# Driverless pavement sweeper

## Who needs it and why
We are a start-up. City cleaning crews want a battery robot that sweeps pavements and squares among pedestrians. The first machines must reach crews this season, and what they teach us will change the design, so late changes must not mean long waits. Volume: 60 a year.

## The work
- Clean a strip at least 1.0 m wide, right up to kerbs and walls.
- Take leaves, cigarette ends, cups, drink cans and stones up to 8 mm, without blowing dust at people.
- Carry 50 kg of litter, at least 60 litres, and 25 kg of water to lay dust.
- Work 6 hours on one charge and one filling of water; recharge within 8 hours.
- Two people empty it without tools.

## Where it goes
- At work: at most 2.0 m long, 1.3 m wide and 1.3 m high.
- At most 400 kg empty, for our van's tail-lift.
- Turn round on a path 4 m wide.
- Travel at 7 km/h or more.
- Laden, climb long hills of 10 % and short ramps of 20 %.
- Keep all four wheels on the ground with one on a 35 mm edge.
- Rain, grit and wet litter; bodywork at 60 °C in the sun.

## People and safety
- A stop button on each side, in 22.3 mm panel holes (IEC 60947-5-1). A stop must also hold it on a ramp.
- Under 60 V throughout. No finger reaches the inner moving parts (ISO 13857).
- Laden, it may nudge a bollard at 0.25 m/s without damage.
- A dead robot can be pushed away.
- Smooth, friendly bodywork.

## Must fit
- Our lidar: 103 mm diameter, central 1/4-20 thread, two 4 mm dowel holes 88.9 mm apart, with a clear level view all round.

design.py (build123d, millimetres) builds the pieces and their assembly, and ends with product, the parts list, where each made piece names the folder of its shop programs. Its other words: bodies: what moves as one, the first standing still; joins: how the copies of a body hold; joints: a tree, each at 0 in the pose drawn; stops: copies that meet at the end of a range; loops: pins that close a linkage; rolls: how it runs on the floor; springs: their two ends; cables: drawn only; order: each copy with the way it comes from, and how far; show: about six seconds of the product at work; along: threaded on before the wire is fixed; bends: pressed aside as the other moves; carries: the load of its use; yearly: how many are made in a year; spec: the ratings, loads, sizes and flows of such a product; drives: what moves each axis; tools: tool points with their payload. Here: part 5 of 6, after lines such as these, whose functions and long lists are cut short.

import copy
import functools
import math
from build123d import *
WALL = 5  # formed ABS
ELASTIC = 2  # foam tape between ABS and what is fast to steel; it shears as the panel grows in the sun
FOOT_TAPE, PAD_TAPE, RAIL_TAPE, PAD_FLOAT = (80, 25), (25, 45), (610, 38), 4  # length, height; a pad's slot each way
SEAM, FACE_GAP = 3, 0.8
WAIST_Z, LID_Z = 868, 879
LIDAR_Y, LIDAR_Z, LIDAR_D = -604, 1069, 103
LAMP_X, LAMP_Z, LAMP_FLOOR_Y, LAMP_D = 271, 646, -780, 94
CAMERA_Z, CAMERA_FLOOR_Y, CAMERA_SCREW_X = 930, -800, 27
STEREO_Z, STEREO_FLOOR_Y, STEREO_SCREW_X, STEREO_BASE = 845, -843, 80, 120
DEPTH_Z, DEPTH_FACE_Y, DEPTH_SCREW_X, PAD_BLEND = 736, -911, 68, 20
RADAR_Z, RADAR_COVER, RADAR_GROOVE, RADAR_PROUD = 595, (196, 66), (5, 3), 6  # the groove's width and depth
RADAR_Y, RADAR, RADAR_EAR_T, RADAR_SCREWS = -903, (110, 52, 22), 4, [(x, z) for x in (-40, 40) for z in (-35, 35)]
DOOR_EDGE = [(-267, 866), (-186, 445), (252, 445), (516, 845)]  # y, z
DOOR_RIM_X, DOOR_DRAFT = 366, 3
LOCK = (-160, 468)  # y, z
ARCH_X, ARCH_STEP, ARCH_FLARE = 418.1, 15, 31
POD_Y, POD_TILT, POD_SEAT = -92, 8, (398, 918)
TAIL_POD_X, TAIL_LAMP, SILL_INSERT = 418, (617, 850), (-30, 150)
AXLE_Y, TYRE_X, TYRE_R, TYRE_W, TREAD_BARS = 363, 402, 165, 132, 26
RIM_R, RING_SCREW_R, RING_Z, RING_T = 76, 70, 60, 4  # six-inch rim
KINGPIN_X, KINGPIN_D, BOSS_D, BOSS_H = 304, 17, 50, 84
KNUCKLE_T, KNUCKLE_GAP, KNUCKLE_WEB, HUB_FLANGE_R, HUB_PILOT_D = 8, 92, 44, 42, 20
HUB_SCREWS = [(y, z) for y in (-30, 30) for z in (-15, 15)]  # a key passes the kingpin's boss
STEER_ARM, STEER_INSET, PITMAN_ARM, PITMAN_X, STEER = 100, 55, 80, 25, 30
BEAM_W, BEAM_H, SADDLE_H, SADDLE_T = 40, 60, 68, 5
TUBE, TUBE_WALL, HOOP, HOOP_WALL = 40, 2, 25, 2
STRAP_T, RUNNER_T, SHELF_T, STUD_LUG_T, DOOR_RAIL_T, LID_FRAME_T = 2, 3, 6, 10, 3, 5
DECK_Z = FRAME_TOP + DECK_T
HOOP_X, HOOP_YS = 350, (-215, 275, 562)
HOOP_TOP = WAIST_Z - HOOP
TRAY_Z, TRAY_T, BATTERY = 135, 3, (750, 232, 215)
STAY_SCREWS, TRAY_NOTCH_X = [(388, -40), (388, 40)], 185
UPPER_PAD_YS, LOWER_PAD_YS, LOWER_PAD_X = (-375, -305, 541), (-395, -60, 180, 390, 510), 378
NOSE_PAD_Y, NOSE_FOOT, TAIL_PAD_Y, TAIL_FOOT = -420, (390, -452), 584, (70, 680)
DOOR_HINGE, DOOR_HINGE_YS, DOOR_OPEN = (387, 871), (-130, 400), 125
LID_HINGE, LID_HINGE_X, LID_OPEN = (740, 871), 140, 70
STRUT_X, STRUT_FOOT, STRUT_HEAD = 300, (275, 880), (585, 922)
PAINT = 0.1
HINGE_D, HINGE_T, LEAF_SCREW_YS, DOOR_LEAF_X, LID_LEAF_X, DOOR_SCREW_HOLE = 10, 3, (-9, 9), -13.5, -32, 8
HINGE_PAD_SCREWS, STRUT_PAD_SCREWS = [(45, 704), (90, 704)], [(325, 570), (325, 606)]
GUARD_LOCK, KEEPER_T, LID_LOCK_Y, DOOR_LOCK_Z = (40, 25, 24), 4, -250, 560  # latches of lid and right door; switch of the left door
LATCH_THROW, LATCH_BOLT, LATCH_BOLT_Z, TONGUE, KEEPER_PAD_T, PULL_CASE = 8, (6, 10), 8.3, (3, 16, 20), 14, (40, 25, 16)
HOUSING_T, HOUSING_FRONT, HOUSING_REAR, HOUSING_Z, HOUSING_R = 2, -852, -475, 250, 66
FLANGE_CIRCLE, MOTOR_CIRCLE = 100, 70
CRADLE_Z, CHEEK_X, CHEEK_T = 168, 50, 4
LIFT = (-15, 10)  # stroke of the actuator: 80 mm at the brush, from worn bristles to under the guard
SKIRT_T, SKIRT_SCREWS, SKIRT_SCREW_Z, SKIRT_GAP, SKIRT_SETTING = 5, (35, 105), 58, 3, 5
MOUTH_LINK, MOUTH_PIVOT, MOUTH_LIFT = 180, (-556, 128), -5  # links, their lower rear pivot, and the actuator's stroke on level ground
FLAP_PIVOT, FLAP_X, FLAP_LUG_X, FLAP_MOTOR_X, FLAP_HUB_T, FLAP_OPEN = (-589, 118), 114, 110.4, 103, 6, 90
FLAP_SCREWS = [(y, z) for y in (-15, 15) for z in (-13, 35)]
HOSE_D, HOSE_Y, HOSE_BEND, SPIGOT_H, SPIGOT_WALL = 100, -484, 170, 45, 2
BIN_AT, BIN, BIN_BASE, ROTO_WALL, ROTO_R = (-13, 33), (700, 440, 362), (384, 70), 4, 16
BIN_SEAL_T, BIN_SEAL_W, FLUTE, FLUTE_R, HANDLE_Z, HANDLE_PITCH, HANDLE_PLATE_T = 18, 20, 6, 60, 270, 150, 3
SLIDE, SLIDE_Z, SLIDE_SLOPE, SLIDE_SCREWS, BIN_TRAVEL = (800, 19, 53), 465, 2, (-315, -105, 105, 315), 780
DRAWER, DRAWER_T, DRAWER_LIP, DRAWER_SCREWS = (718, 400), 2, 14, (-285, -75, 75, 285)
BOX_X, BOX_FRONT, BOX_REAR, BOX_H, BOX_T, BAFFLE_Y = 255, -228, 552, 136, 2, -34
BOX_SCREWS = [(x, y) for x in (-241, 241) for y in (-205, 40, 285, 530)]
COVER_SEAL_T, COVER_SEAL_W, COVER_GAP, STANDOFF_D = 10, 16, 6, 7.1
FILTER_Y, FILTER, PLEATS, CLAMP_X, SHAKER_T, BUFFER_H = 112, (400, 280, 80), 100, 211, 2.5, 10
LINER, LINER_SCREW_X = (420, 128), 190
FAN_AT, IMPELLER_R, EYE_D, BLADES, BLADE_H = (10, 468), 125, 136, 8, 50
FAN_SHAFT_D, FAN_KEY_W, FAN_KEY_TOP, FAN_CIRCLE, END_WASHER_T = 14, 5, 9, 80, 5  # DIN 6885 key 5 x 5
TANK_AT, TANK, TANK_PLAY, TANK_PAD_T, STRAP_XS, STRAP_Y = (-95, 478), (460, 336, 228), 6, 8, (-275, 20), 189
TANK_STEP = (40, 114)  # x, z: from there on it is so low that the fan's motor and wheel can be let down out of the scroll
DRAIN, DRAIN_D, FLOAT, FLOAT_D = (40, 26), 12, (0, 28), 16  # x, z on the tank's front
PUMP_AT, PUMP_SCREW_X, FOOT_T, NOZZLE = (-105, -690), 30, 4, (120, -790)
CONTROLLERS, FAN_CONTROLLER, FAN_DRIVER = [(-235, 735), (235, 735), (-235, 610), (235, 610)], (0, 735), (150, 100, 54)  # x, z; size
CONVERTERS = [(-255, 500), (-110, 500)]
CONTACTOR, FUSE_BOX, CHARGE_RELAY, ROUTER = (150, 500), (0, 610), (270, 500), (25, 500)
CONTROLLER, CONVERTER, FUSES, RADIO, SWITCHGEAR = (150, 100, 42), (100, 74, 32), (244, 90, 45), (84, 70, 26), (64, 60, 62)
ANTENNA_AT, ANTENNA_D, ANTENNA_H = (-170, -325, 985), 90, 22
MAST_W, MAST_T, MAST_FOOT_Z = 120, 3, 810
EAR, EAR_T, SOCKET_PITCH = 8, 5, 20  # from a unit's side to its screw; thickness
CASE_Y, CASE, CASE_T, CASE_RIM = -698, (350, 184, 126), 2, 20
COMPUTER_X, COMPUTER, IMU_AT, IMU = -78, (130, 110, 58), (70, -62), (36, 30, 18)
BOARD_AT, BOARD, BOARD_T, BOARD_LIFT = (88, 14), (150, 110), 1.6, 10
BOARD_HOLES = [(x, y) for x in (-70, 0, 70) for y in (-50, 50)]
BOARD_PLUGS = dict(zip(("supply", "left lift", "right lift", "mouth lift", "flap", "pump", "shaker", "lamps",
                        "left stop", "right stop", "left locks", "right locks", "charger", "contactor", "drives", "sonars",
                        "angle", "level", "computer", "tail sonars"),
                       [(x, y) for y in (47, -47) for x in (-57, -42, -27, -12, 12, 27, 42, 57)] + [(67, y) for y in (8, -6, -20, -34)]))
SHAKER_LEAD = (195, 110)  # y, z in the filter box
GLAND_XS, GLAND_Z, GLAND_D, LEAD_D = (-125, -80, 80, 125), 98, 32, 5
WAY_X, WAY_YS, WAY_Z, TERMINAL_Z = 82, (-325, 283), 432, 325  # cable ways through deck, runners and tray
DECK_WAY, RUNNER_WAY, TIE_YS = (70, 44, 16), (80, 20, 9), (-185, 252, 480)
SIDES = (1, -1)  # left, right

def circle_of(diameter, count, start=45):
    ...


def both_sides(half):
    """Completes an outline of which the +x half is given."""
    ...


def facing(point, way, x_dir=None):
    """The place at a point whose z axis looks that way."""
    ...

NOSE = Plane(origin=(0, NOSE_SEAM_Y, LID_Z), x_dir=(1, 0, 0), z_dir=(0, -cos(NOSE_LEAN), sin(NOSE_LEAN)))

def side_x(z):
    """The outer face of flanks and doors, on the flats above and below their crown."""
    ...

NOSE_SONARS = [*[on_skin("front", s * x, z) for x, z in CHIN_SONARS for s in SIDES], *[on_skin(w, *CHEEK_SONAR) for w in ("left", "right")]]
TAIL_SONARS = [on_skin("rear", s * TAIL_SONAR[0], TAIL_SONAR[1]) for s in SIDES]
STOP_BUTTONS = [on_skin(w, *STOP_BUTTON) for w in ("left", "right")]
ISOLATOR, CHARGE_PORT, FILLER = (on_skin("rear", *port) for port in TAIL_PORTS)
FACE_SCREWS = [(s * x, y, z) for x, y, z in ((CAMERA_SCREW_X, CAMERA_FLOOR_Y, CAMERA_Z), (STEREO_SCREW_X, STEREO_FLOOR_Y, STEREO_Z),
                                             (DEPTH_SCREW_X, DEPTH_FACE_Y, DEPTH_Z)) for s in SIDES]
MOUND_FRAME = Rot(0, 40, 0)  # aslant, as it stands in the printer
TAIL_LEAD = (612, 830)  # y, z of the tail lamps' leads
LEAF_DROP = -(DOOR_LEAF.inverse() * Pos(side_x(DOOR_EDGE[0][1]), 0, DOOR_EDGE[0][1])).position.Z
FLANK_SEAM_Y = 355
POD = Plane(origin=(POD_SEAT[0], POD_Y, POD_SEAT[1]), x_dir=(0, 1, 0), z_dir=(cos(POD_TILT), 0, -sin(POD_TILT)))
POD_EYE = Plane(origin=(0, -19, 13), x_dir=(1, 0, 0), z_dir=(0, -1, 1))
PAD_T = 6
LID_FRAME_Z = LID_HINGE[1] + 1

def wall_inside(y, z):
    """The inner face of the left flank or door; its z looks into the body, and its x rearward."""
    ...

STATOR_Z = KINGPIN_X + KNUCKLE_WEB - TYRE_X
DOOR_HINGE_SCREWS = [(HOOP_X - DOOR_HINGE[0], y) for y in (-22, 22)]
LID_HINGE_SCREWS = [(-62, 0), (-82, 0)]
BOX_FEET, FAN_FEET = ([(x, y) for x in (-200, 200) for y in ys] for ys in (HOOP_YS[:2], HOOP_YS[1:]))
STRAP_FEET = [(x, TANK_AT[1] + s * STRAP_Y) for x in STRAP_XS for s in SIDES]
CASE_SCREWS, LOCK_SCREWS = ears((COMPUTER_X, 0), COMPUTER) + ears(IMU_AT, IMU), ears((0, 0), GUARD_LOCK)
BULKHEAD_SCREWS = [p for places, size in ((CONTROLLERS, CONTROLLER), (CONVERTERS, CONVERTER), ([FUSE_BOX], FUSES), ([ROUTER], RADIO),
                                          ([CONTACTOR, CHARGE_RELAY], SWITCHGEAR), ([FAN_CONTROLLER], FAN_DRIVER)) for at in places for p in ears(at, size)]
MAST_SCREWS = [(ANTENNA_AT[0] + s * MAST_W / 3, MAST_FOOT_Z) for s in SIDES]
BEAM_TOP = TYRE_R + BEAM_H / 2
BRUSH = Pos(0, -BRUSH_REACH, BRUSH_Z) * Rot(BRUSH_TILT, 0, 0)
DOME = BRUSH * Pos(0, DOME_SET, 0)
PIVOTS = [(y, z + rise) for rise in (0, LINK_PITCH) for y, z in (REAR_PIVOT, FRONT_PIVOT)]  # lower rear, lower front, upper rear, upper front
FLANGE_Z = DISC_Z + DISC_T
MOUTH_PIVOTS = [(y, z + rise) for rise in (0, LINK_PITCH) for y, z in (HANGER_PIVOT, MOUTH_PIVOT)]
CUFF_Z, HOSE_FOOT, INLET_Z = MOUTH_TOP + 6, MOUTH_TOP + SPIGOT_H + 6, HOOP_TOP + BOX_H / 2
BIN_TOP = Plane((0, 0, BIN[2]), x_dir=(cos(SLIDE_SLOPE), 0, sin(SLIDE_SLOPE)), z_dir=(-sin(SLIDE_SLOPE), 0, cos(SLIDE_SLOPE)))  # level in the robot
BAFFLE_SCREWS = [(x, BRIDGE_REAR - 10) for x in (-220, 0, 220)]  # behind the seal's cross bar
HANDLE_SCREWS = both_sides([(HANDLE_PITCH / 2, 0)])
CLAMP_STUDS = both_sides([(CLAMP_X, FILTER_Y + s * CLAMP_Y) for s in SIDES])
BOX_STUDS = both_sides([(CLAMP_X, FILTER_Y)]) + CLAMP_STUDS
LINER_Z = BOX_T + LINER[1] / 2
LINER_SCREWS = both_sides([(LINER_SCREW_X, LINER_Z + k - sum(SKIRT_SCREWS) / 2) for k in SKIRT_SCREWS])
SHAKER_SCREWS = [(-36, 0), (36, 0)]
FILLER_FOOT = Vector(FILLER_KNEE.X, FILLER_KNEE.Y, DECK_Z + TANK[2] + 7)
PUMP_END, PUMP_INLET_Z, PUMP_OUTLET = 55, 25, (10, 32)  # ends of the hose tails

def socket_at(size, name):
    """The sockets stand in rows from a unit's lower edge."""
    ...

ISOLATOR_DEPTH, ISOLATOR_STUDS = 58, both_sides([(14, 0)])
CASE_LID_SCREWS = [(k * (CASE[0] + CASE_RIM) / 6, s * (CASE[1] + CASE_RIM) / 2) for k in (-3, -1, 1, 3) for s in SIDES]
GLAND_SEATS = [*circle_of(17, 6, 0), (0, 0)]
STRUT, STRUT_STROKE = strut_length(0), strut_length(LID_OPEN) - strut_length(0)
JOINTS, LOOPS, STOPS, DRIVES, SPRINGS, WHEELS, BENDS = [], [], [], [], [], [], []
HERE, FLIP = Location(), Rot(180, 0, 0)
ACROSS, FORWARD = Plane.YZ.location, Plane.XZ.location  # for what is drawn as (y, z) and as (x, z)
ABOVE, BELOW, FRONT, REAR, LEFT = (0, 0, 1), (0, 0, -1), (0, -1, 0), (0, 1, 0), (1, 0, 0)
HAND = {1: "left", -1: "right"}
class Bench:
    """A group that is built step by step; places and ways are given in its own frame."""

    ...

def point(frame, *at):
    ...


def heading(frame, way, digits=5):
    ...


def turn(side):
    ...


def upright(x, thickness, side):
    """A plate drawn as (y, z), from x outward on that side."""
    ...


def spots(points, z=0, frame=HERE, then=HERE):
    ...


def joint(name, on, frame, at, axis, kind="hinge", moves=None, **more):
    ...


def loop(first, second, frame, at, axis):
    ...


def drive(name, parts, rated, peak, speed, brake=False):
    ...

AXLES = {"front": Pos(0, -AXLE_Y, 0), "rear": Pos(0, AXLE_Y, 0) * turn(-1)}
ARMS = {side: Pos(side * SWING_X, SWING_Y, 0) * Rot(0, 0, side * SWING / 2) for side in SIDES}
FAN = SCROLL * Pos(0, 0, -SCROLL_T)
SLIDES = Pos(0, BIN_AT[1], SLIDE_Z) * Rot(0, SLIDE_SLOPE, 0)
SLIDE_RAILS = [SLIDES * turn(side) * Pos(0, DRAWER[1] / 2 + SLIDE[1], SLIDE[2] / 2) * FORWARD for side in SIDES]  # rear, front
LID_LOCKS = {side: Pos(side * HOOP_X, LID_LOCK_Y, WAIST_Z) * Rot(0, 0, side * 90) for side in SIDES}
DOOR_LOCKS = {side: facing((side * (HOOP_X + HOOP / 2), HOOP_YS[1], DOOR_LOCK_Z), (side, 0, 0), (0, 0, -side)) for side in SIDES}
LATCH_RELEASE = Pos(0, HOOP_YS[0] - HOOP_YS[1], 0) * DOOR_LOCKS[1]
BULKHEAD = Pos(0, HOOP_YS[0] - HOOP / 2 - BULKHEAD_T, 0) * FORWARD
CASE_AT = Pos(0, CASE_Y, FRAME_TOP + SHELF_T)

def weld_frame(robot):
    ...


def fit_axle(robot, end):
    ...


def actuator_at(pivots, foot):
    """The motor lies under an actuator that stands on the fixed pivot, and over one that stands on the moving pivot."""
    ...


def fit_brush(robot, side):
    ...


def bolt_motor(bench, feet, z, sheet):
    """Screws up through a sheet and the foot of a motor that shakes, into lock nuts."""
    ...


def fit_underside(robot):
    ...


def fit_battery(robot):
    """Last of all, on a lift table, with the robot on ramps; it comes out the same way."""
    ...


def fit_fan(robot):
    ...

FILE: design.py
def fit_tank(robot):
    tank = Bench("water tank", Pos(*TANK_AT, DECK_Z))
    vessel, filler = tank.put("Water tank"), Bench("filler")
    for piece, (x, z) in (("Tank outlet", DRAIN), ("Float switch", FLOAT)):
        tank.put(piece, Pos(x, -TANK[1] / 2, z) * FORWARD, travel=75, snap=vessel)
    hose = filler.put("Filler hose", Pos(FILLER_FOOT), press=vessel)
    filler.put("Filler clamp", [Pos(FILLER_FOOT) * Pos(0, 0, 8) * turn(-1) * FLIP, FILLER.offset(-30).location], clamp=hose)
    tank.take(filler, ABOVE, 40)
    for piece, strap, height in zip(("Tank strap", "Low tank strap"), spots([(x - TANK_AT[0], 0) for x in STRAP_XS]), (TANK[2], TANK_STEP[1])):
        pads = tank.put("Tank pad", [strap * Pos(0, 0, height), *[strap * turn(s) * Pos(0, -TANK[1] / 2, height - 50) * FORWARD for s in SIDES]])
        tank.put(piece, strap, travel=250, glue=pads)
    robot.take(tank, REAR, 450)
    robot.put("Button screw M5x12", spots(STRAP_FEET, DECK_Z + STRAP_T), {"path": [[0, 0, 252], [0, 15, 0], [-450, 0, 0]]})


def fit_bin(robot):
    for rail in SLIDE_RAILS:
        slide = robot.put("Slide rail", rail) + robot.also("Slide runner", rail, "bin")
        robot.put("Button screw M5x12", spots([(k, 0) for k in SLIDE_SCREWS], 2, rail))
    seat, out = SLIDES * Pos(BIN_AT[0], 0, 0), heading(SLIDES, LEFT)
    drawer = robot.put("Bin drawer", seat, out, BIN_TRAVEL, "bin")
    robot.put("Button screw M5x10", [seat * turn(s) * Pos(k, DRAWER[1] / 2 - DRAWER_T, SLIDE[2] / 2) * FORWARD for s in SIDES for k in DRAWER_SCREWS], body="bin")
    tub = Bench("litter bin", seat * Pos(0, 0, DRAWER_T), "bin")
    tub.put("Litter bin", rests=drawer)
    for side in SIDES:
        wall = turn(side) * Pos(BIN[0] / 2, 0, HANDLE_Z) * ACROSS
        backing, through_mouth = wall * Pos(0, 0, -ROTO_WALL) * FLIP, {"path": [heading(seat * wall, (0, 0, -120)), [0, 67, 0], [0, 0, 160]]}
        tub.put("Bin handle", wall)
        tub.put("Handle plate", backing, through_mouth)
        tub.put("Patch screw M6x16", spots(HANDLE_SCREWS, HANDLE_PLATE_T, backing), through_mouth)
    bridge = BIN_TOP.offset(-ROTO_WALL).location
    tub.put("Bin baffle", bridge, {"path": [[0, 0, -14], [0, 90, 0], [0, 0, 140]]})
    tub.put("Button screw M5x16", spots(BAFFLE_SCREWS, ROTO_WALL, bridge))
    tub.put("Lock nut M5", spots(BAFFLE_SCREWS, -BOX_T, bridge, FLIP), {"path": [[0, 0, -15], [0, 80, 0], [0, 0, 80]]})
    robot.take(tub, {"path": [[0, 0, DRAWER_LIP - 1], heading(SLIDES, (BIN_TRAVEL, 0, 0))]})
    joint("bin", "frame", SLIDES, (0, 0, SLIDE[2] / 2), LEFT, "slide", range=[0, BIN_TRAVEL], holds_by=slide, after={"left door": DOOR_OPEN})


def fit_suction(robot):
    box = Bench("filter box", Pos(0, 0, HOOP_TOP))
    trough = box.put("Filter box")
    partition = Pos(0, BAFFLE_Y, 0) * FORWARD
    box.put("Partition wall", partition, travel=220, weld=trough)
    box.put("Box wall", Pos(0, BOX_REAR, 0) * FORWARD, REAR, weld=trough)
    wall = box.put("Inlet wall", Pos(0, BOX_FRONT + BOX_T, 0) * FORWARD, weld=trough)
    inlet = Pos(0, BOX_FRONT, BOX_H / 2) * FORWARD
    spigot = box.put("Spigot", inlet, weld=wall)
    for side in SIDES:
        box.put("Standoff M5", spots([p for p in BOX_SCREWS if side * p[0] > 0], BOX_H - BOX_T),
                {"path": [[0, 0, -10], [-side * 40, 0, 0], [0, 0, 40]]}, press=trough)
    box.put("Clinch stud M6", spots(BOX_STUDS), BELOW, 115, press=trough)
    collar = box.put("Bin collar", Pos(0, BIN_AT[1], 0), BELOW, weld=trough)
    box.put("Small grommet", Pos(-BOX_X, *SHAKER_LEAD) * ACROSS, (-1, 0, 0), snap=trough)
    box.put("Bin seal", Pos(0, BIN_AT[1], -BOX_T), BELOW, glue=collar)
    box.put("Fan collar", Pos(*FAN_AT) * FLIP, weld=trough)
    box.put("Wear liner", partition * Pos(0, 0, BOX_T), ABOVE, 140)
    box.put("Side clamp strip", spots(both_sides([(LINER_SCREW_X, LINER_Z)]), BOX_T + SKIRT_T, partition, Rot(0, 0, 90)), ABOVE, 140)
    box.put("Button screw M5x20", spots(LINER_SCREWS, 0, partition, FLIP), {"path": [[0, 24, 0], [0, 0, 120]]})
    box.put("Lock nut M5", spots(LINER_SCREWS, BOX_T + SKIRT_T + STRAP_T, partition), {"path": [[0, -14, 0], [0, 0, 120]]})
    top = Pos(0, FILTER_Y, BOX_T + FILTER[2])
    box.put("Panel filter", Pos(0, FILTER_Y, BOX_T), travel=140)
    box.put("Filter clamp", [top * turn(side) for side in SIDES], travel=100)
    box.put("Wing nut M6", spots(CLAMP_STUDS, BOX_T + FILTER[2] + SHAKER_T, then=Rot(0, 0, 90)), travel=100)
    shaker = Bench("shaker", box.at * top)
    shaker.put("Shaker frame")
    shaker.put("Shaker motor", Pos(0, 0, SHAKER_T))
    bolt_motor(shaker, SHAKER_SCREWS, SHAKER_T, SHAKER_T)
    box.take(shaker, ABOVE, 100)
    for piece, z in (("Shaker buffer", 0), ("Large washer M6", BUFFER_H), ("Wing nut M6", BUFFER_H + 1.6)):
        box.put(piece, spots(both_sides([(CLAMP_X, 0)]), SHAKER_T + z, top, Rot(0, 0, 90)), travel=100)
    hose = box.put("Suction hose", Pos(0, HOSE_Y, HOSE_FOOT - HOOP_TOP), FRONT, 50, press=spigot)
    cuff = box.also("Hose cuff", Pos(0, HOSE_Y, CUFF_Z - HOOP_TOP), "mouth", press=["Mouth spigot-1"])
    box.put("Hose clamp", inlet * Pos(0, 0, 26), {"in_place": "opened"}, clamp=hose)
    robot.take(box, ABOVE, 800)
    robot.put("Button screw M5x12", spots(BOX_FEET, HOOP_TOP + BOX_T))
    robot.put("Hose clamp", Pos(0, HOSE_Y, CUFF_Z + 20) * Rot(0, 0, 90), {"in_place": "opened"}, body="mouth", clamp=cuff)
    cover = Bench("filter cover", Pos(0, 0, HOOP_TOP + BOX_H + COVER_GAP))
    cover.put("Cover seal", Pos(0, 0, -COVER_SEAL_T), BELOW, glue=cover.put("Box cover"))
    robot.take(cover, ABOVE, 40)
    robot.put("Button screw M5x10", spots(BOX_SCREWS, BOX_T, cover.at))


def fit_electrics(robot):
    for number, side in enumerate(SIDES, 1):
        robot.put("Cable tie", spots([(side * HOOP_X, y) for y in TIE_YS], HOOP_TOP + HOOP / 2, then=turn(side)), {"in_place": "opened"},
                  tie=[f"Cant rail-{number}"])
    for piece, points in (("Motor controller", CONTROLLERS), ("Converter 24 V", CONVERTERS[:1]), ("Converter 12 V", CONVERTERS[1:]),
                          ("Fuse box", [FUSE_BOX]), ("Router", [ROUTER]), ("Contactor", [CONTACTOR]), ("Charge relay", [CHARGE_RELAY]),
                          ("Fan controller", [FAN_CONTROLLER])):
        robot.put(piece, spots(points, 0, BULKHEAD))
    robot.put("Button screw M5x16", spots(BULKHEAD_SCREWS, EAR_T, BULKHEAD), travel=120)
    mast = Bench("antenna mast")
    mast.put("Antenna bracket", Pos(ANTENNA_AT[0], 0, 0))
    fit_in_panel(mast, "Antenna", Pos(ANTENNA_AT), MAST_T)
    robot.take(mast, FRONT, 60)
    robot.put("Button screw M5x16", spots(MAST_SCREWS, MAST_T, BULKHEAD), travel=120)
    case = Bench("electronics case", CASE_AT)
    tray = case.put("Electronics case")
    ends = [case.put("Case end", upright(CASE[0] / 2 - CASE_T, CASE_T, side), (side, 0, 0), weld=tray)[0] for side in SIDES]
    rim = case.put("Case rim", Pos(0, 0, CASE[2]), weld=tray + ends)
    case.put("Standoff M5", spots(CASE_LID_SCREWS, CASE[2]), BELOW, 12, press=rim)
    case.put("Standoff M3", spots(BOARD_HOLES, 0, Pos(*BOARD_AT)), BELOW, press=tray)
    case.put("Cable gland", [Pos(x, CASE[1] / 2, GLAND_Z) * FORWARD for x in GLAND_XS], REAR, snap=tray)
    case.put("Safety board", Pos(*BOARD_AT, BOARD_LIFT))
    case.put("Button screw M3x6", spots(BOARD_HOLES, BOARD_LIFT + BOARD_T, Pos(*BOARD_AT)))
    robot.take(case, ABOVE, 100)
    robot.put("Computer", CASE_AT * Pos(COMPUTER_X, 0, CASE_T), travel=130)
    robot.put("Inertial unit", CASE_AT * Pos(*IMU_AT, CASE_T), travel=130)
    robot.put("Button screw M5x12", spots(CASE_SCREWS, CASE_T + EAR_T, CASE_AT))
    cover = Bench("case cover", CASE_AT * Pos(0, 0, CASE[2] + CASE_T + COVER_GAP))
    cover.put("Case seal", Pos(0, 0, -COVER_SEAL_T), BELOW, glue=cover.put("Case lid"))
    robot.take(cover, ABOVE, 40)
    robot.put("Button screw M5x10", spots(CASE_LID_SCREWS, CASE_T, cover.at))
    fit_latches(robot)


LATCHES = {"left lid latch": LID_LOCKS[1], "right lid latch": LID_LOCKS[-1], "right door latch": DOOR_LOCKS[-1]}


def fit_latches(robot):
    for name, at in LATCHES.items():
        pair = robot.put("Guard lock", at) + robot.also("Latch bolt", at, name)
        joint(name, "frame", at, (LATCH_THROW, 0, LATCH_BOLT_Z + LATCH_BOLT[1] / 2), LEFT, "slide", range=[0, LATCH_THROW])
        STOPS.extend({"joint": name, "at": end, "between": pair} for end in (0, LATCH_THROW))
        drive(name, pair, 30, 30, 16)
    robot.put("Door switch", DOOR_LOCKS[1])
    pair = robot.put("Release case", LATCH_RELEASE) + robot.also("Release knob", LATCH_RELEASE, "latch release")
    joint("latch release", "frame", LATCH_RELEASE, (0, 0, PULL_CASE[2]), ABOVE, "slide", range=[0, LATCH_THROW], holds_by="hand")
    STOPS.extend({"joint": "latch release", "at": end, "between": pair} for end in (0, LATCH_THROW))
    robot.put("Button screw M5x16", [screw for at in (*LATCHES.values(), DOOR_LOCKS[1], LATCH_RELEASE) for screw in spots(LOCK_SCREWS, EAR_T, at)])


def fit_striker(bench, latch):
    at = LATCHES[latch] * Pos(0, 0, GUARD_LOCK[2])
    striker = bench.put("Latch striker", at, heading(at, BELOW))
    bench.put("Tapping screw 3.5x16", spots(LOCK_SCREWS, 0, at, FLIP))
    return striker


def bolts_aside(*latches):
    """The strikers push the bolts back over their ramps."""
    return {f"Latch bolt-{list(LATCHES).index(name) + 1}": heading(LATCHES[name], (LATCH_THROW, 0, 0)) for name in latches}


def fit_in_panel(bench, piece, at, under=WALL, *more):
    """A unit with a threaded neck, and its nut behind the panel."""
    bench.put(piece, at, travel=70)
    for part in more:
        bench.also(part, at)
    bench.put("Panel nut M22", at * Pos(0, 0, -under) * FLIP, travel=45)


def fit_nose(robot):
    nose = Bench("nose")
    shell = nose.put("Nose", NOSE.location)
    panel = nose.put("Face panel", way=FRONT, travel=180, glue=nose.put("Face flange", way=REAR, travel=480, glue=shell))
    for side in SIDES:
        nose.put(f"{HAND[side].title()} nose pad", way=(-side, 0, 0), glue=shell)
        nose.put(f"{HAND[side].title()} nose foot", way=(-side, 0, 0), glue=shell)
        fit_in_panel(nose, "Headlight", Pos(side * LAMP_X, LAMP_FLOOR_Y, LAMP_Z) * FORWARD, WALL, "Headlight ring", "Headlight lens")
    nose.put("Lidar mound", MOUND_FRAME.inverse(), ABOVE, glue=shell)
    lidar = Pos(0, LIDAR_Y, LIDAR_Z)
    nose.put("Lidar base", lidar)
    nose.also("Lidar window", lidar)
    nose.also("Lidar cap", lidar)
    nose.put("Large washer M6", lidar * Pos(0, 0, -8) * FLIP, travel=80)
    nose.put("Lidar screw", lidar * Pos(0, 0, -9.6) * FLIP, travel=80)
    front, stereo, depth = (Pos(0, y + WALL, z) * FORWARD for _, y, z in FACE_SCREWS[::2])
    nose.put("Front camera", front, REAR)
    nose.also("Front camera lens", front * Pos(0, 0, 9))
    nose.put("Stereo camera", stereo, REAR)
    nose.also("Stereo camera lens", spots(both_sides([(STEREO_BASE / 2, 0)]), 4, stereo))
    nose.put("Depth camera", depth, REAR)
    nose.also("Depth window", depth)
    nose.put("Button screw M3x10", [Pos(*p) * FORWARD for p in FACE_SCREWS])
    nose.put("Radar cover", way=REAR, glue=panel)
    radar = Pos(0, RADAR_Y, RADAR_Z)
    nose.put("Radar", radar, REAR)
    nose.put("Tapping screw 3.5x19", spots(RADAR_SCREWS, -RADAR[2], radar * FORWARD, FLIP))
    nose.put("Sonar", [plane.location for plane in NOSE_SONARS], glue=shell)
    for plane in STOP_BUTTONS:
        fit_in_panel(nose, "Stop button", plane.location, WALL + 0.9, "Stop knob")
    robot.take(nose, FRONT, 560)
    robot.put("Button screw M5x16", spots(both_sides([(HOOP_X, NOSE_PAD_Y)]), WAIST_Z + PAD_T))
    robot.put("Button screw M5x16", spots(both_sides([NOSE_FOOT]), DECK_Z + PAD_T))


def fit_shell(robot):
    tail = Bench("tail")
    shell = tail.put("Tail")
    tail.put("Rear bumper", way=REAR, travel=200, glue=shell)
    tail.put("Tail foot", way=FRONT, glue=shell)
    tail.put("Sonar", [plane.location for plane in TAIL_SONARS], glue=shell)
    fit_in_panel(tail, "Charge socket", CHARGE_PORT.location, WALL + 0.05)
    tail.put("Isolator", ISOLATOR.location, heading(ISOLATOR.location, BELOW), 50)
    tail.put("Panel nut M22", ISOLATOR.location)
    for side in SIDES:
        tail.put(f"{HAND[side].title()} tail pad", way=(-side, 0, 0), glue=shell)
        pod = tail.put(f"{HAND[side].title()} tail pod", way=(side, 0, 0), glue=shell)
        tail.put("Tail lamp", Pos(side * (TAIL_POD_X - 6), *TAIL_LAMP) * turn(side) * ACROSS, glue=pod)
    robot.take(tail, REAR, 260)
    robot.put("Button screw M5x16", spots(both_sides([(HOOP_X, TAIL_PAD_Y)]), WAIST_Z + PAD_T))
    robot.put("Button screw M5x16", spots(both_sides([TAIL_FOOT]), DECK_Z + PAD_T))
    neck = robot.put("Filler neck", FILLER.location, travel=60, glue=shell, press=["Filler hose-1"])
    robot.put("Tank cap", FILLER.offset(ROTO_WALL).location, snap=neck)

    for side in SIDES:
        hand, out, inward = HAND[side], (side, 0, 0), (-side, 0, 0)
        wall = Bench(f"{hand} side")
        moulding = Pos(side * ARCH_X, 0, 0) * turn(side) * ACROSS
        arch = wall.put(f"{hand.title()} arch", moulding)
        tapes = wall.put("Foot tape", spots([(0, SILL_INSERT[1] + k) for k in (15, 41)], ARCH_STEP - WALL, moulding, FLIP), glue=arch)
        stay = wall.put("Sill stay", Pos(side * STAY_SCREWS[0][0], 0, TRAY_Z + TRAY_T) * turn(side), inward, glue=tapes)
        wall.put("Rivet nut M5", spots(STAY_SCREWS, TRAY_Z + TRAY_T, turn(side), FLIP), travel=15, crimp=stay)
        wall.put("Sill insert", moulding * Pos(side * SILL_INSERT[0], SILL_INSERT[1], ARCH_STEP), glue=arch)
        flanks = [wall.put(f"{hand.title()} {end} flank", way=inward, glue=arch) for end in AXLES]
        # The pads are screwed to the frame first, and the side is then taped to them with even seams.
        for piece, tape, x, ys, z, rise in (("Flank pad", "Pad tape", HOOP_X, UPPER_PAD_YS, WAIST_Z, -PAD_TAPE[1] / 2 - 0.5),
                                            ("Flank foot", "Foot tape", LOWER_PAD_X, LOWER_PAD_YS, DECK_Z, FOOT_TAPE[1] / 2 + 0.5)):
            screws = [(side * x, y) for y in ys]
            pads = robot.put(piece, spots(screws, z, then=turn(side)), out)
            robot.put("Flanged screw M5x16", spots(screws, z + PAD_T))
            for y, pad in zip(ys, pads):
                robot.put(tape, turn(side) * wall_inside(side * y, z + rise), out, glue=[pad, *flanks[y > FLANK_SEAM_Y]])
        robot.take(wall, out, 140)

        leaf = Bench(f"{hand} door leaf", body=f"{hand} door")
        pan = leaf.put(f"{hand.title()} door")
        middle = Pos(0, sum(DOOR_HINGE_YS) / 2, 0) * turn(side)
        leaf.put("Door rail", middle, inward, glue=leaf.put("Rail tape", middle * wall_inside(0, DOOR_EDGE[0][1] - 31), glue=pan))
        keeper = DOOR_LOCKS[side] * Pos(0, 0, GUARD_LOCK[2])
        pad = leaf.put("Door keeper pad", Pos((keeper * Pos(0, 0, KEEPER_T)).position) * turn(side), inward, glue=pan)
        shut = [*leaf.put("Magnet keeper", keeper, inward, glue=pad), "Door switch-1"] if side > 0 else [*fit_striker(leaf, "right door latch"), "Guard lock-3"]
        STOPS.append({"joint": f"{hand} door", "at": 0, "between": shut})
        hinges = [Pos(side * DOOR_HINGE[0], y, DOOR_HINGE[1]) * turn(side) for y in DOOR_HINGE_YS]
        for hinge in hinges:
            flange = hinge * Rot(0, DOOR_DRAFT, 0)
            screws = spots([(DOOR_LEAF_X, y) for y in LEAF_SCREW_YS], PAINT - LEAF_DROP, flange)
            leaf.put("Hinge spacer", [screw * Pos(0, 0, -WALL - ELASTIC) for screw in screws])
            pair = leaf.put("Door hinge leaf", flange) + leaf.also("Door hinge", hinge, "frame")
            leaf.put("Button screw M4x16", [screw * Pos(0, 0, HINGE_T) for screw in screws])
        if side > 0:
            lock = Pos(side_x(LOCK[1]), *LOCK) * ACROSS
            leaf.put("Lock barrel", lock)
            key = leaf.also("Lock key", lock, "door lock")
            leaf.put("Ring nut M19", lock * Pos(0, 0, -WALL - 0.41) * FLIP)
            leaf.put("Lock cam", lock, inward, body="door lock")
        edge = {"at": [side_x(DOOR_EDGE[1][1]), *DOOR_EDGE[1]], "axis": heading(HERE, (Vector(0, *DOOR_EDGE[0]) - Vector(0, *DOOR_EDGE[1])).normalized())}
        hooked = {"turn": edge | {"angle": -10}, "path": [[2, 14, 0], [120, 0, 0]]}  # the cam goes behind the flank
        robot.take(leaf, hooked if side > 0 else {"path": [[-120, 0, 0]], "aside": bolts_aside("right door latch")})
        robot.put("Button screw M5x12", [screw for hinge in hinges for screw in spots(DOOR_HINGE_SCREWS, 0, hinge)])
        joint(f"{hand} door", "frame", hinges[0], (0, 0, 0), FRONT, range=[0, DOOR_OPEN], holds_by=pair,
              after={"door lock": 90} if side > 0 else {"right door latch": LATCH_THROW})
    robot.put("Spare key", lock, {"in_place": "threaded"}, body="door lock", linked=key)
    joint("door lock", "left door", lock, (0, 0, 0), BELOW, range=[0, 90])


def fit_lid(robot):
    """The lid's steel frame is hinged and strutted in the open, and the skin is then bonded to its pads with even seams."""
    frame, top = Bench("lid frame", body="lid"), Bench("lid", body="lid")
    yoke, shell = frame.put("Lid frame", Pos(0, 0, LID_FRAME_Z)), top.put("Lid")
    frame.put("Lid lug", [upright(STRUT_X + 5, STUD_LUG_T, side) for side in SIDES], ABOVE, weld=yoke)
    hinges = {side: Pos(side * LID_HINGE_X, *LID_HINGE) * Rot(0, 0, 90) for side in SIDES}
    for side, hand in HAND.items():
        pair = frame.put("Lid hinge leaf", hinges[side], BELOW) + frame.also("Lid hinge", hinges[side], "frame")
        frame.put("Button screw M4x8", spots([(LID_LEAF_X, y) for y in LEAF_SCREW_YS], LID_FRAME_Z - LID_HINGE[1] - HINGE_T, hinges[side], FLIP))
        for piece in ("hinge pad", "strut pad"):
            frame.put(f"{hand.title()} {piece}", glue=shell)
        top.put(f"{hand.title()} keeper pad", way=(-side, 0, 0), glue=shell)
        fit_striker(top, f"{hand} lid latch")
        hood = top.put(f"{hand.title()} pod hood", way=(side, 0, 0), glue=shell)
        seat = Pos(0, POD_Y, 0) * turn(side) * Pos(0, -POD_Y, 0) * POD.location
        top.put("Side camera", seat * POD_EYE.location, glue=top.put("Side pod", seat, glue=hood))
    frame.put("Tapping screw 3.5x19", spots(both_sides(HINGE_PAD_SCREWS + STRUT_PAD_SCREWS), LID_FRAME_Z, then=FLIP))
    robot.take(frame, ABOVE, 60)
    # Besides the hinges' friction, two latches hold the lid shut and two gas struts hold it open
    latches = {f"{hand} lid latch": LATCH_THROW for hand in HAND.values()}
    joint("lid", "frame", HERE, (0, *LID_HINGE), (-1, 0, 0), range=[0, LID_OPEN], holds_by=pair, after=latches)
    for side, hand in HAND.items():
        robot.put("Button screw M5x12", spots(LID_HINGE_SCREWS, 0, hinges[side]))
        name, (foot, head) = f"{hand} strut", (Vector(side * STRUT_X, *end) for end in (STRUT_FOOT, STRUT_HEAD))
        along = facing(foot, head - foot, LEFT)
        # The struts go on at their free length, with the frame swung up
        strut = robot.put("Gas strut", along, ABOVE, 120, name) + robot.also("Gas strut rod", along, f"{name} rod")
        for end, body in ((STRUT_FOOT, "frame"), (STRUT_HEAD, "lid")):
            robot.put("Shoulder screw", facing((side * (STRUT_X + 5), *end), (-side, 0, 0)), travel=24, body=body)
        joint(name, "frame", HERE, foot, LEFT)
        joint(f"{name} rod", name, along, (0, 0, STRUT / 2), ABOVE, "slide")
        loop(f"{name} rod", "lid", HERE, head, LEFT)
    robot.take(top, {"path": [[0, SEAM / 2, TONGUE[2] + 1], [0, 28, 198]], "aside": bolts_aside(*latches)})
    STOPS.extend([{"joint": "lid", "at": 0, "between": [*shell, "Flank pad-1"]}, {"joint": "lid", "at": LID_OPEN, "between": strut}])


ROBOT = Bench("robot")
weld_frame(ROBOT)
for axle_end in AXLES:
    fit_axle(ROBOT, axle_end)
fit_underside(ROBOT)
fit_electrics(ROBOT)
for arm_side in SIDES:
    fit_brush(ROBOT, arm_side)
fit_fan(ROBOT)
fit_tank(ROBOT)
fit_bin(ROBOT)
fit_suction(ROBOT)
fit_nose(ROBOT)
fit_shell(ROBOT)
fit_lid(ROBOT)
fit_battery(ROBOT)


# ---------------------------------------------------------------- harness and spray hoses
CABLES = []


def cable(d, *way, finish="black rubber", bend=5):
    """A cable through corners that are rounded by so many diameters; a body's name holds for the corners after it."""
    body, corners = "frame", []
    for item in way:
        if isinstance(item, str):
            body = item
        else:
            corners.append((body, Vector(*item)))
    legs = [b - a for (_, a), (_, b) in zip(corners, corners[1:])]
    stations = [(*corners[0], legs[0])]
    for (body, corner), before, after in zip(corners[1:], legs, legs[1:]):
        room = min(bend * d, *[leg.length * (0.9 if leg is legs[0] or leg is legs[-1] else 0.48) for leg in (before, after)])
        stations += [(body, corner - before.normalized() * room, before), (body, corner + after.normalized() * room, after)]
    stations.append((*corners[-1], legs[-1]))
    CABLES.append({"d": d, "finish": finish, "through": [[on, point(HERE, *at), heading(HERE, leg.normalized())] for on, at, leg in stations]})


def plug(at, size, socket, lane):
    """From a socket on the bulkhead forward to a lane."""
    x, y, z = point(BULKHEAD * Pos(*at), *socket_at(size, socket), size[2] + 6)
    return [(x, y, z), (x, lane, z)]


def to_fuse(way, lane):
    return plug(FUSE_BOX, FUSES, way, lane)[::-1]


def gland(number, seat):
    """Out of the electronics case, through one of the seven seats of a gland."""
    x, z = GLAND_SEATS[seat]
    return [point(CASE_AT, GLAND_XS[number] + x, CASE[1] / 2 + y, GLAND_Z + z) for y in (-32, 70)]


def from_board(name):
    x, y, z = point(CASE_AT * Pos(*BOARD_AT), *BOARD_PLUGS[name], BOARD_LIFT + BOARD_T)
    return [(x, y, z), (x, y, z + 48)]


def from_computer(socket):
    x, y, z = point(CASE_AT * Pos(COMPUTER_X, 0), *socket_at(COMPUTER, socket), CASE_T + COMPUTER[2] + 6)
    return [(x, y, z), (x, y, z + 32)]


def behind(plane, depth, x=0, length=25):
    """Out of the back of a unit in the shell."""
    return [point(plane.location, x, 0, -depth - k) for k in (0, length)]


def under_bin(x, lane):
    """Forward through the slots of the bin's runners."""
    return [(x, y, WAY_Z) for y in (WAY_YS[1] + 12, lane)]

def over_tank(rear_x, front_x):
    """Forward over the tank's step, low and to the left, out of the fan drive's way."""
    z = DECK_Z + TANK_STEP[1] + 24
    return [(rear_x, TANK_AT[1] + TANK[1] / 2, z), (front_x, WAY_YS[1] + 12, z)]


def through_deck(end, x, lane):
    """Up from an axle, and on to a lane before the bulkhead."""
    return [(x, WAY_YS[0], 335), (x, WAY_YS[0], 540)] if end == "front" else [(x, WAY_YS[1] + 8, 335), *under_bin(x, lane)]


def lay_power():
    red, x, y = "#c0281e plastic", WAY_X, BATTERY[1] / 2 - 10
    studs = [behind(ISOLATOR, ISOLATOR_DEPTH, k, 50) for k, _ in ISOLATOR_STUDS]
    cable(10, *studs[1], *over_tank(164, 112), (95, WAY_YS[1] + 8, 440), (95, WAY_YS[1] + 8, TERMINAL_Z), (x, 170, TERMINAL_Z), (x, y, TERMINAL_Z), finish=red)
    cable(10, *studs[0], *over_tank(136, 99), *under_bin(83, -400), *to_fuse("battery", -400), finish=red)
    cable(10, *plug(CONTACTOR, SWITCHGEAR, "in", -365), *to_fuse("contactor", -365), finish=red)
    cable(10, *plug(CONTACTOR, SWITCHGEAR, "out", -340), *to_fuse("switched", -340), finish=red)
    cable(10, (-x, -y, TERMINAL_Z), (-x, -170, TERMINAL_Z), (-x - 8, WAY_YS[0], TERMINAL_Z), (-x - 8, WAY_YS[0], 445), *to_fuse("negative", WAY_YS[0]))
    for controller, way, lane in zip(CONTROLLERS, ("brushes", "steering", "right wheels", "left wheels"), (-315, -315, -345, -360)):
        cable(9, *plug(controller, CONTROLLER, "supply", lane), *to_fuse(way, lane), finish=red)
    cable(12, *plug(FAN_CONTROLLER, FAN_DRIVER, "supply", -350), *to_fuse("fan", -350), finish=red)
    for converter, way, lane in zip(CONVERTERS, ("24 V", "12 V"), (-385, -370)):
        cable(6, *plug(converter, CONVERTER, "supply", lane), *to_fuse(way, lane), finish=red)
    cable(9, *behind(CHARGE_PORT, 24, length=50), *over_tank(88, 88), *under_bin(71, -415),
          *plug(CHARGE_RELAY, SWITCHGEAR, "in", -415)[::-1])
    cable(9, *plug(CHARGE_RELAY, SWITCHGEAR, "out", -385), *to_fuse("charger", -385))
    cable(4, *plug(CONVERTERS[1], CONVERTER, "second load", -300), *plug(ROUTER, RADIO, "supply", -300)[::-1], finish=red)
    for start, seat, end in ((from_board("supply"), (2, 0), plug(CONVERTERS[0], CONVERTER, "first load", -410)),
                             (from_computer("supply"), (0, 0), plug(CONVERTERS[1], CONVERTER, "first load", -400)),
                             (from_computer("router"), (1, 0), plug(ROUTER, RADIO, "network", -350)),
                             (from_board("contactor"), (3, 0), plug(CONTACTOR, SWITCHGEAR, "control", -350)),
                             (from_board("charger"), (3, 6), plug(CHARGE_RELAY, SWITCHGEAR, "control", -350)),
                             (from_board("drives"), (3, 1), plug(CONTROLLERS[3], CONTROLLER, "bus in", -350))):
        x, _, z = gland(*seat)[1]
        cable(LEAD_D, *start, gland(*seat)[0], (x, -422, z), *end[::-1])
    bus = [(CONTROLLERS[k], CONTROLLER) for k in (3, 1, 0, 2)]
    bus.insert(2, (FAN_CONTROLLER, FAN_DRIVER))
    for first, second in zip(bus, bus[1:]):
        cable(4, *plug(*first, "bus out", -308), *plug(*second, "bus in", -308)[::-1])
    x, y, z = ANTENNA_AT
    for k, socket, lane in ((-4, "GNSS", -376), (4, "LTE", -392)):
        cable(LEAD_D, (x + k, y, z - 16), (x + k, y, z - 100), (k - 110, lane, 760), (k - 110, lane, 540), *plug(ROUTER, RADIO, socket, lane)[::-1])
    x, y, z = point(CASE_AT * Pos(*IMU_AT), *socket_at(IMU, "data"), CASE_T + IMU[2] + 6)
    for d, (x, y, z), socket in ((4, from_board("computer")[0], "board"), (3, (x, y, z), "inertial unit")):
        cable(d, (x, y, z), (x, y, from_computer(socket)[1][2]), *from_computer(socket)[::-1])


def lay_motors():
    for (end, at), sense, socket in zip(AXLES.items(), SIDES, ("first motor", "second motor")):
        for side, controller in zip(SIDES, (CONTROLLERS[3], CONTROLLERS[2])):
            s, flange = side * sense, KINGPIN_X + KNUCKLE_WEB + 4
            cable(8, f"{end} {HAND[side]} knuckle", point(at, s * flange, -HUB_FLANGE_R, TYRE_R), point(at, s * flange, -69, TYRE_R),
                  f"{end} axle", point(at, s * 215, -69, TYRE_R + 20), "frame", point(at, s * 215, 38, 320),
                  *through_deck(end, side * 107, -365), *plug(controller, CONTROLLER, socket, -365)[::-1])
        cable(8, f"{end} axle", point(at, 18, 140, BEAM_TOP + SADDLE_H + 77), point(at, 18, 140, BEAM_TOP + SADDLE_H + 104), "frame",
              *([(60, WAY_YS[0], 372), (60, WAY_YS[0], 540)] if end == "front" else [(-78, WAY_YS[1] + 12, 372), *under_bin(-78, -380), (-78, -380, 640)]),
              *plug(CONTROLLERS[1], CONTROLLER, socket, -380)[::-1])
    x, y, z = point(FAN, 0, -53, -100)
    cable(12, (x, y, z), *[(53, WAY_YS[1] + 20, level) for level in (z, WAY_Z)], (53, -350, WAY_Z), *plug(FAN_CONTROLLER, FAN_DRIVER, "motor", -350)[::-1], bend=4.2)
    for side, socket, seat in zip(SIDES, ("second motor", "first motor"), ((3, 5), (0, 4))):
        at, hand = ARMS[side], HAND[side]
        cable(7, f"{hand} cradle", point(at * BRUSH, 0, 30, 294), point(at * DOME, 0, 108, 294), f"{hand} swing bracket", point(at, -side * 85, -70, 385),
              "frame", (side * 190, -600, 425), (side * 190, -420, 425), (side * 190, -400, 660), *plug(CONTROLLERS[0], CONTROLLER, socket, -400)[::-1])
        case = at * actuator_at(PIVOTS, 0)
        cable(LEAD_D, *from_board(f"{hand} lift"), *gland(*seat), (side * 202, -540, 490), (side * 202, -540, 350),
              f"{hand} actuator", point(case, -side * 85, -46, 31), point(case, -side * 21, -46, 31))
    case = actuator_at(MOUTH_PIVOTS, 3)
    cable(LEAD_D, *from_board("mouth lift"), *gland(1, 6), (-80, -536, 340), "mouth actuator", point(case, 80, -48, 31), point(case, 21, -48, 31))
    y, z = FLAP_PIVOT
    for name, seat, x in (("flap", 4, 81), ("angle", 5, 93)):
        cable(LEAD_D, *from_board(name), *gland(2, seat), (x, -536, 380), (x, -480, 320), "mouth", (x, y, z + 140), (x, y, z + 92))
    cable(LEAD_D, *from_board("pump"), *gland(2, 3), (72, -536, 380), (40, -620, 340), (*PUMP_AT, 340), (*PUMP_AT, HOUSING_Z + 45))
    y, z = SHAKER_LEAD[0], HOOP_TOP + SHAKER_LEAD[1]
    cable(LEAD_D, *from_board("shaker"), *gland(0, 3), (-300, -440, 560), (-268, -440, 856), (-268, 40, 856), (-282, 130, z), (-282, y, z), (0, y, z),
          (0, FILTER_Y + 50, z))
    water, (x, y, z) = "#3f7fd0 plastic", (TANK_AT[0] + DRAIN[0], TANK_AT[1] - TANK[1] / 2 - 14, DECK_Z + DRAIN[1])
    cable(8, (x, y, z), (x, WAY_YS[0] - 8, WAY_Z), (x - 4, WAY_YS[0] - 8, 378), (-88, -400, 378), (-100, -540, 345),
          *[(PUMP_AT[0], PUMP_AT[1] + PUMP_END + k, HOUSING_Z + PUMP_INLET_Z) for k in (35, 0)], finish=water)
    for side in SIDES:
        x, y, z = PUMP_AT[0] + side * PUMP_OUTLET[0], PUMP_AT[1] - PUMP_END, HOUSING_Z + PUMP_OUTLET[1]
        cable(6, (x, y, z), *([(x, NOZZLE[1], z)] if side > 0 else []), (side * NOZZLE[0], NOZZLE[1], z + 8), (side * NOZZLE[0], NOZZLE[1], HOUSING_Z + 15), finish=water)


def lay_sensors():
    cable(LEAD_D, *from_computer("lidar"), *gland(1, 1), (-80, -565, 960), (0, LIDAR_Y + 17, 990), (0, LIDAR_Y + 17, LIDAR_Z))
    backs = {"front camera": (CAMERA_FLOOR_Y + WALL + 28, CAMERA_Z), "stereo camera": (STEREO_FLOOR_Y + WALL + 33, STEREO_Z),
             "depth camera": (DEPTH_FACE_Y + WALL + 10, DEPTH_Z), "radar": (RADAR_Y + RADAR[2], RADAR_Z)}
    for seat, (socket, (y, z)) in enumerate(backs.items(), 2):
        cable(LEAD_D, *from_computer(socket), *gland(1, seat), (-78 - 6 * seat, -545, z), (0, y + 70, z), (0, y, z))
    lamps = {side: [(side * LAMP_X, LAMP_FLOOR_Y + k, LAMP_Z) for k in (18, 60)] for side in SIDES}
    cable(LEAD_D, *from_board("lamps"), *gland(3, 2), (130, -540, LAMP_Z), *lamps[1][::-1])
    cable(4, *lamps[1], *lamps[-1][::-1])
    for side, button, seats in zip(SIDES, STOP_BUTTONS, (((3, 3), (2, 1), (2, 6)), ((0, 2), (0, 1), (0, 6)))):
        hand = HAND[side]
        cable(LEAD_D, *from_board(f"{hand} stop"), *gland(*seats[0]), (side * 260, -545, 620), (side * 260, -545, 860), *behind(button, 44)[::-1])
        cable(LEAD_D, *from_computer(f"{hand} camera"), *gland(*seats[1]), (side * 322, -440, 570), (side * 322, -440, 850), (side * 322, 590, 850),
              (side * 190, 610, 825), "lid", (side * 190, 630, 900), (side * 274, 625, POD_SEAT[1] - 15), (side * 274, POD_Y, POD_SEAT[1]),
              (side * 400, POD_Y, POD_SEAT[1]), (side * 404, POD_Y, POD_SEAT[1] - 11))
        cable(4, *lamps[side], (side * 329, -460, 700), (side * 329, -460, 857), (side * 329, 585, 857), (side * 329, *TAIL_LEAD), (side * (TAIL_POD_X - 6), *TAIL_LEAD))
        into, onward, door = ([point(lock, k, GUARD_LOCK[1] / 2 + reach, 12) for reach in (0, 25)]
                              for lock, k in ((LID_LOCKS[side], -side * 10), (LID_LOCKS[side], side * 10), (DOOR_LOCKS[side], 0)))
        cable(LEAD_D, *from_board(f"{hand} locks"), *gland(*seats[2]), (side * 312, -430, 570), (side * 312, -430, into[1][2]), *into[::-1])
        cable(4, *onward, (side * 298, -150, 848), (side * 298, door[1][1], 848), (side * 374, door[1][1], 800), *door[::-1])
    x, y, z = TANK_AT[0] + FLOAT[0], TANK_AT[1] - TANK[1] / 2 - 8, DECK_Z + FLOAT[1]
    cable(LEAD_D, (x, y, z), (x, -400, WAY_Z), *gland(0, 5)[::-1], *from_board("level")[::-1])
    chain = [behind(NOSE_SONARS[k], 26) for k in (4, 2, 0, 1, 3, 5)]
    cable(LEAD_D, *from_board("sonars"), *gland(3, 4), (240, -540, 560), *chain[0][::-1])
    for first, second in zip(chain, chain[1:]):
        cable(3, *first, *second[::-1])
    left, right = (behind(plane, 26) for plane in TAIL_SONARS)
    cable(LEAD_D, *left, (78, 695, 540), over_tank(78, 78)[1], *under_bin(62, -400), *gland(2, 2)[::-1], *from_board("tail sonars")[::-1])
    cable(3, *left, *right[::-1])


def lay_release():
    """Bowden cables from the knob behind the left door to the three latches."""
    def leave(k, lane, z):
        x, y, level = point(LATCH_RELEASE, k, -PULL_CASE[1] / 2, PULL_CASE[2] / 2)
        return [(x, y, level), (x, lane, level), (x, lane, z)]

    def enter(latch, k, reach):
        return [point(LATCHES[latch], k, GUARD_LOCK[1] / 2 + out, GUARD_LOCK[2] / 2) for out in (reach, 0)]

    cable(4, *leave(-10, -325, 790), (245, -325, 790), *enter("left lid latch", 0, 75), bend=12)
    cable(4, *leave(0, -335, 805), (-245, -335, 805), *enter("right lid latch", 0, 55), bend=12)
    cable(4, *leave(10, -345, 815), (-291, -345, 815), (-291, -250, 848), (-291, 335, 848), (-325, 400, 830), (-378, 440, 830), (-378, 440, DOOR_LOCK_Z - 10),
          *enter("right door latch", -10, 0)[1:], bend=12)


lay_power()
lay_motors()
lay_sensors()
lay_release()


def sweeping(stage, **moves):
    running = {"left brush": 270 * stage, "right brush": 270 * stage, "fan": 270 * stage, "roll": 250 * stage, "left swing": 0, "right swing": 0}
    return {"move": running | {name.replace("_", " "): to for name, to in moves.items()}, "seconds": 1.5, "steady": True}


def floating(name, ground, stroke=0):
    """The actuator's nut runs right back, and leaves its rod at the stroke where the ground bears the load."""
    return {f"{name} lift": LIFT[0] - stroke, f"{name} float": ground - LIFT[0]}


def raised(name, lift):
    return {f"{name} lift": lift, f"{name} float": 0}


SWEEP = -6  # the bristles' tips reach the ground
SHOW = [sweeping(1, front_steering=STEER, rear_steering=-STEER, left_swing=12,
                 **floating("left", SWEEP), **floating("right", SWEEP), **floating("mouth", MOUTH_LIFT, MOUTH_LIFT)),
        sweeping(2, front_steering=-STEER, rear_steering=STEER, right_swing=8, flap=FLAP_OPEN),
        sweeping(3, front_steering=0, rear_steering=0, flap=0, **raised("left", LIFT[1]), **raised("right", LIFT[1]), **raised("mouth", LIFT[1] - MOUTH_LIFT)),
        sweeping(4, left_lift=0, right_lift=0, mouth_lift=0)]


# ---------------------------------------------------------------- the pieces
PINK, BLACK, SILVER, GREY = "#e488c4 paint", "#1b1c1e paint", "#c4c7ca paint", "dark grey plastic"
STEEL, ALLOY = "mild steel S235", "aluminium 5052-H32"


def handed(*names):
    return [f"{hand} {name}" for name in names for hand in ("Left", "Right")]


MADE = [  # material, finish, pieces
    ("ABS", PINK, ["Nose", "Lid", "Tail", *handed("door", "front flank", "rear flank")]),
    ("ABS", "#1b1c1e plastic", ["Face panel", "Face flange", "Rear bumper", *handed("arch")]),
    ("PA12", PINK, ["Lidar mound", "Brush dome", *handed("pod hood")]),
    ("PA12", BLACK, ["Radar cover"]),  # a paint free of metal and carbon seals it against water
    ("PA12", "#1b1c1e plastic", ["Side pod", "Brush cowl", "Tail foot", "Flank pad", "Flank foot", "Door keeper pad",
                                 *handed("tail pod", "nose pad", "nose foot", "tail pad", "hinge pad", "strut pad", "keeper pad")]),
    ("PA12", SILVER, ["Sill insert"]),
    (STEEL, BLACK, ["Frame rail", "Cross member", "Outrigger", "Carrier riser", "Brush carrier", "Swing sleeve", "Case shelf", "Deck", "Bin runner",
                    "Stop angle", "Hoop post", "Hoop bar", "Bulkhead", "Cant rail", "Hinge stub", "Crush tube", "Strut lug", "Steering saddle",
                    "Arm sleeve", "Damper lug", "Damper hanger", "Motor cradle", "Guard rail", "Guard upright", "Guard loop",
                    "Guard brace", "Guard half brace", "Front guard arm", "Rear guard arm", "Housing floor", "Housing band", "Central housing",
                    "Tray half", "Sill stay", "Tank strap", "Threaded sleeve", "Lock post", "Link hanger", "Parallel link", "Mouth link",
                    "Rear damper lug", "Bin drawer", "Lid frame", "Lid lug", "Axle sleeve", "Low tank strap"]),
    ("structural steel S355", BLACK, ["Arm hanger", "Hanger web", "Axle beam", "Kingpin boss", "Trailing arm", "Pitman arm", "Pitman hub",
                                      "Swing bracket", "Swing spindle", "Stop pin", "Spring post", "Spring anchor", *handed("knuckle"),
                                      "Rear axle beam", "Rear trailing arm", "Inner cheek", "Outer cheek", "Cradle bridge",
                                      "Root plate", "Buffer paddle", "Buffer seat"]),
    (STEEL, "zinc steel", ["Kingpin spacer", "Kingpin sleeve", "Damper spacer", "Tie rod", "Brush end washer", "Fan end washer", "Door rail"]),
    ("alloy steel 42CrMo4", "zinc steel", ["Kingpin", "Axle pin", "Pivot pin", "Link shaft"]),
    (ALLOY, "aluminium", ["Trim ring", "Filter box", "Box wall", "Inlet wall", "Box cover", "Shaker frame", "Scroll floor", "Scroll wall", "Scroll top",
                          "Fan plate", "Bin collar", "Bin baffle", "Handle plate", "Electronics case", "Case end", "Case rim", "Case lid",
                          "Partition wall", "Filter clamp", "Antenna bracket"]),
    ("aluminium 6061-T6", "aluminium", ["Spigot", "Outlet spigot", "Fan collar"]),
    ("stainless steel 304", BLACK, ["Mouth", "Mouth spigot", "Mouth hanger", "Flap motor lug", "Flap idle lug", "Mouth flap", "Flap hub",
                                    "Mouth funnel", "Side clamp strip", "Cross clamp strip"]),
    ("aluminium 6061-T6", BLACK, ["Brush flange"]),
    ("acetal (POM)", "black plastic", ["Eye spacer", "Thrust pad"]),
    ("rubber NR", "black rubber", ["Side skirt", "Cross skirt", "Wear liner"]),
    ("foam", "black rubber", ["Cover seal", "Case seal", "Fan seal"]),
    ("HDPE", GREY, ["Litter bin"]),
    ("HDPE", "white plastic", ["Water tank"]),
    ("spring steel", "blackened steel", ["Road spring", "Swing spring", "Relief spring"]),
    ("FR4", "green plastic", ["Safety board"])]


def tapped(d, points, start, end, male=False, pitch=None):
    pitch = pitch or {3: 0.5, 4: 0.7, 5: 0.8, 6: 1, 8: 1.25, 16: 2}[d]
    return [{"male": male, "d": d, "pitch": pitch, "from": [*p, start], "to": [*p, end]} for p in points]


CENTRE = [(0, 0)]
BOUGHT = {  # as sold: its parts, each with finish, material, grams and threads
    "geared hub motor 48 V 350 W, 129 rpm, 25 N m, peak 60 N m, encoder and 24 V spring brake of 60 N m with latching hand release, IP65, tyre 13 x 5.00-6": [
        ("Hub motor stator", "aluminium", "steel", 3600, tapped(8, HUB_SCREWS, STATOR_Z, STATOR_Z + 15)),
        ("Hub motor rotor", BLACK, "aluminium", 3900, tapped(4, circle_of(2 * RING_SCREW_R, 6, 15), RING_Z, RING_Z - 10)),
        ("Brake release", BLACK, "steel", 50), ("Tyre", "black rubber", "rubber", 2600)],
    "brushless worm gear motor 48 V 200 W, 100:1, 60 N m, shaft 20 mm, absolute encoder, IP65": [
        ("Steering motor", BLACK, "aluminium", 4300), ("Steering shaft", "steel", "steel", 500)],
    "brushless planetary gear motor 48 V 90 W, 25:1, 150 rpm, 5.5 N m, shaft 20 mm, IP65": [
        ("Brush motor", BLACK, "aluminium", 2300, tapped(6, circle_of(MOTOR_CIRCLE, 4), CRADLE_Z + CHEEK_T, CRADLE_Z + CHEEK_T + 14)),
        ("Brush shaft", "steel", "steel", 300, tapped(8, CENTRE, FLANGE_Z - 3, FLANGE_Z + 14))],
    "electric linear actuator 24 V, 1000 N, 6 mm/s, stroke 25, eyes 12, self-locking, push only, end switches, IP66": [
        ("Lift actuator", BLACK, "aluminium", 850), ("Lift nut", "brass", "phosphor bronze", 40), ("Lift rod", "stainless steel", "stainless steel", 150)],
    "self-locking worm gear motor 5840, 24 V 12 W, 10 rpm, 3.5 N m, slip clutch 7 N m, D shaft 8 x 17, Hall angle sensor, IP65": [
        ("Flap motor", "zinc steel", "steel", 340, tapped(4, FLAP_SCREWS, 0, -6)), ("Flap shaft", "steel", "steel", 20)],
    "brushless motor 48 V 1500 W, 6000 rpm, 2.4 N m, shaft 14 mm, IP65": [
        ("Fan motor", BLACK, "aluminium", 4300, tapped(6, circle_of(FAN_CIRCLE, 4), -3, -15)),
        ("Fan shaft", "steel", "steel", 160, tapped(6, CENTRE, 29, 13))],
    "backward-curved fan wheel 250 x 50, balanced to G 6.3 for 6500 rpm, keyed bore 14": [("Fan wheel", "aluminium", "aluminium", 780)],
    "inlet ring for a 250 mm fan wheel": [("Inlet ring", "aluminium", ALLOY, 80)],
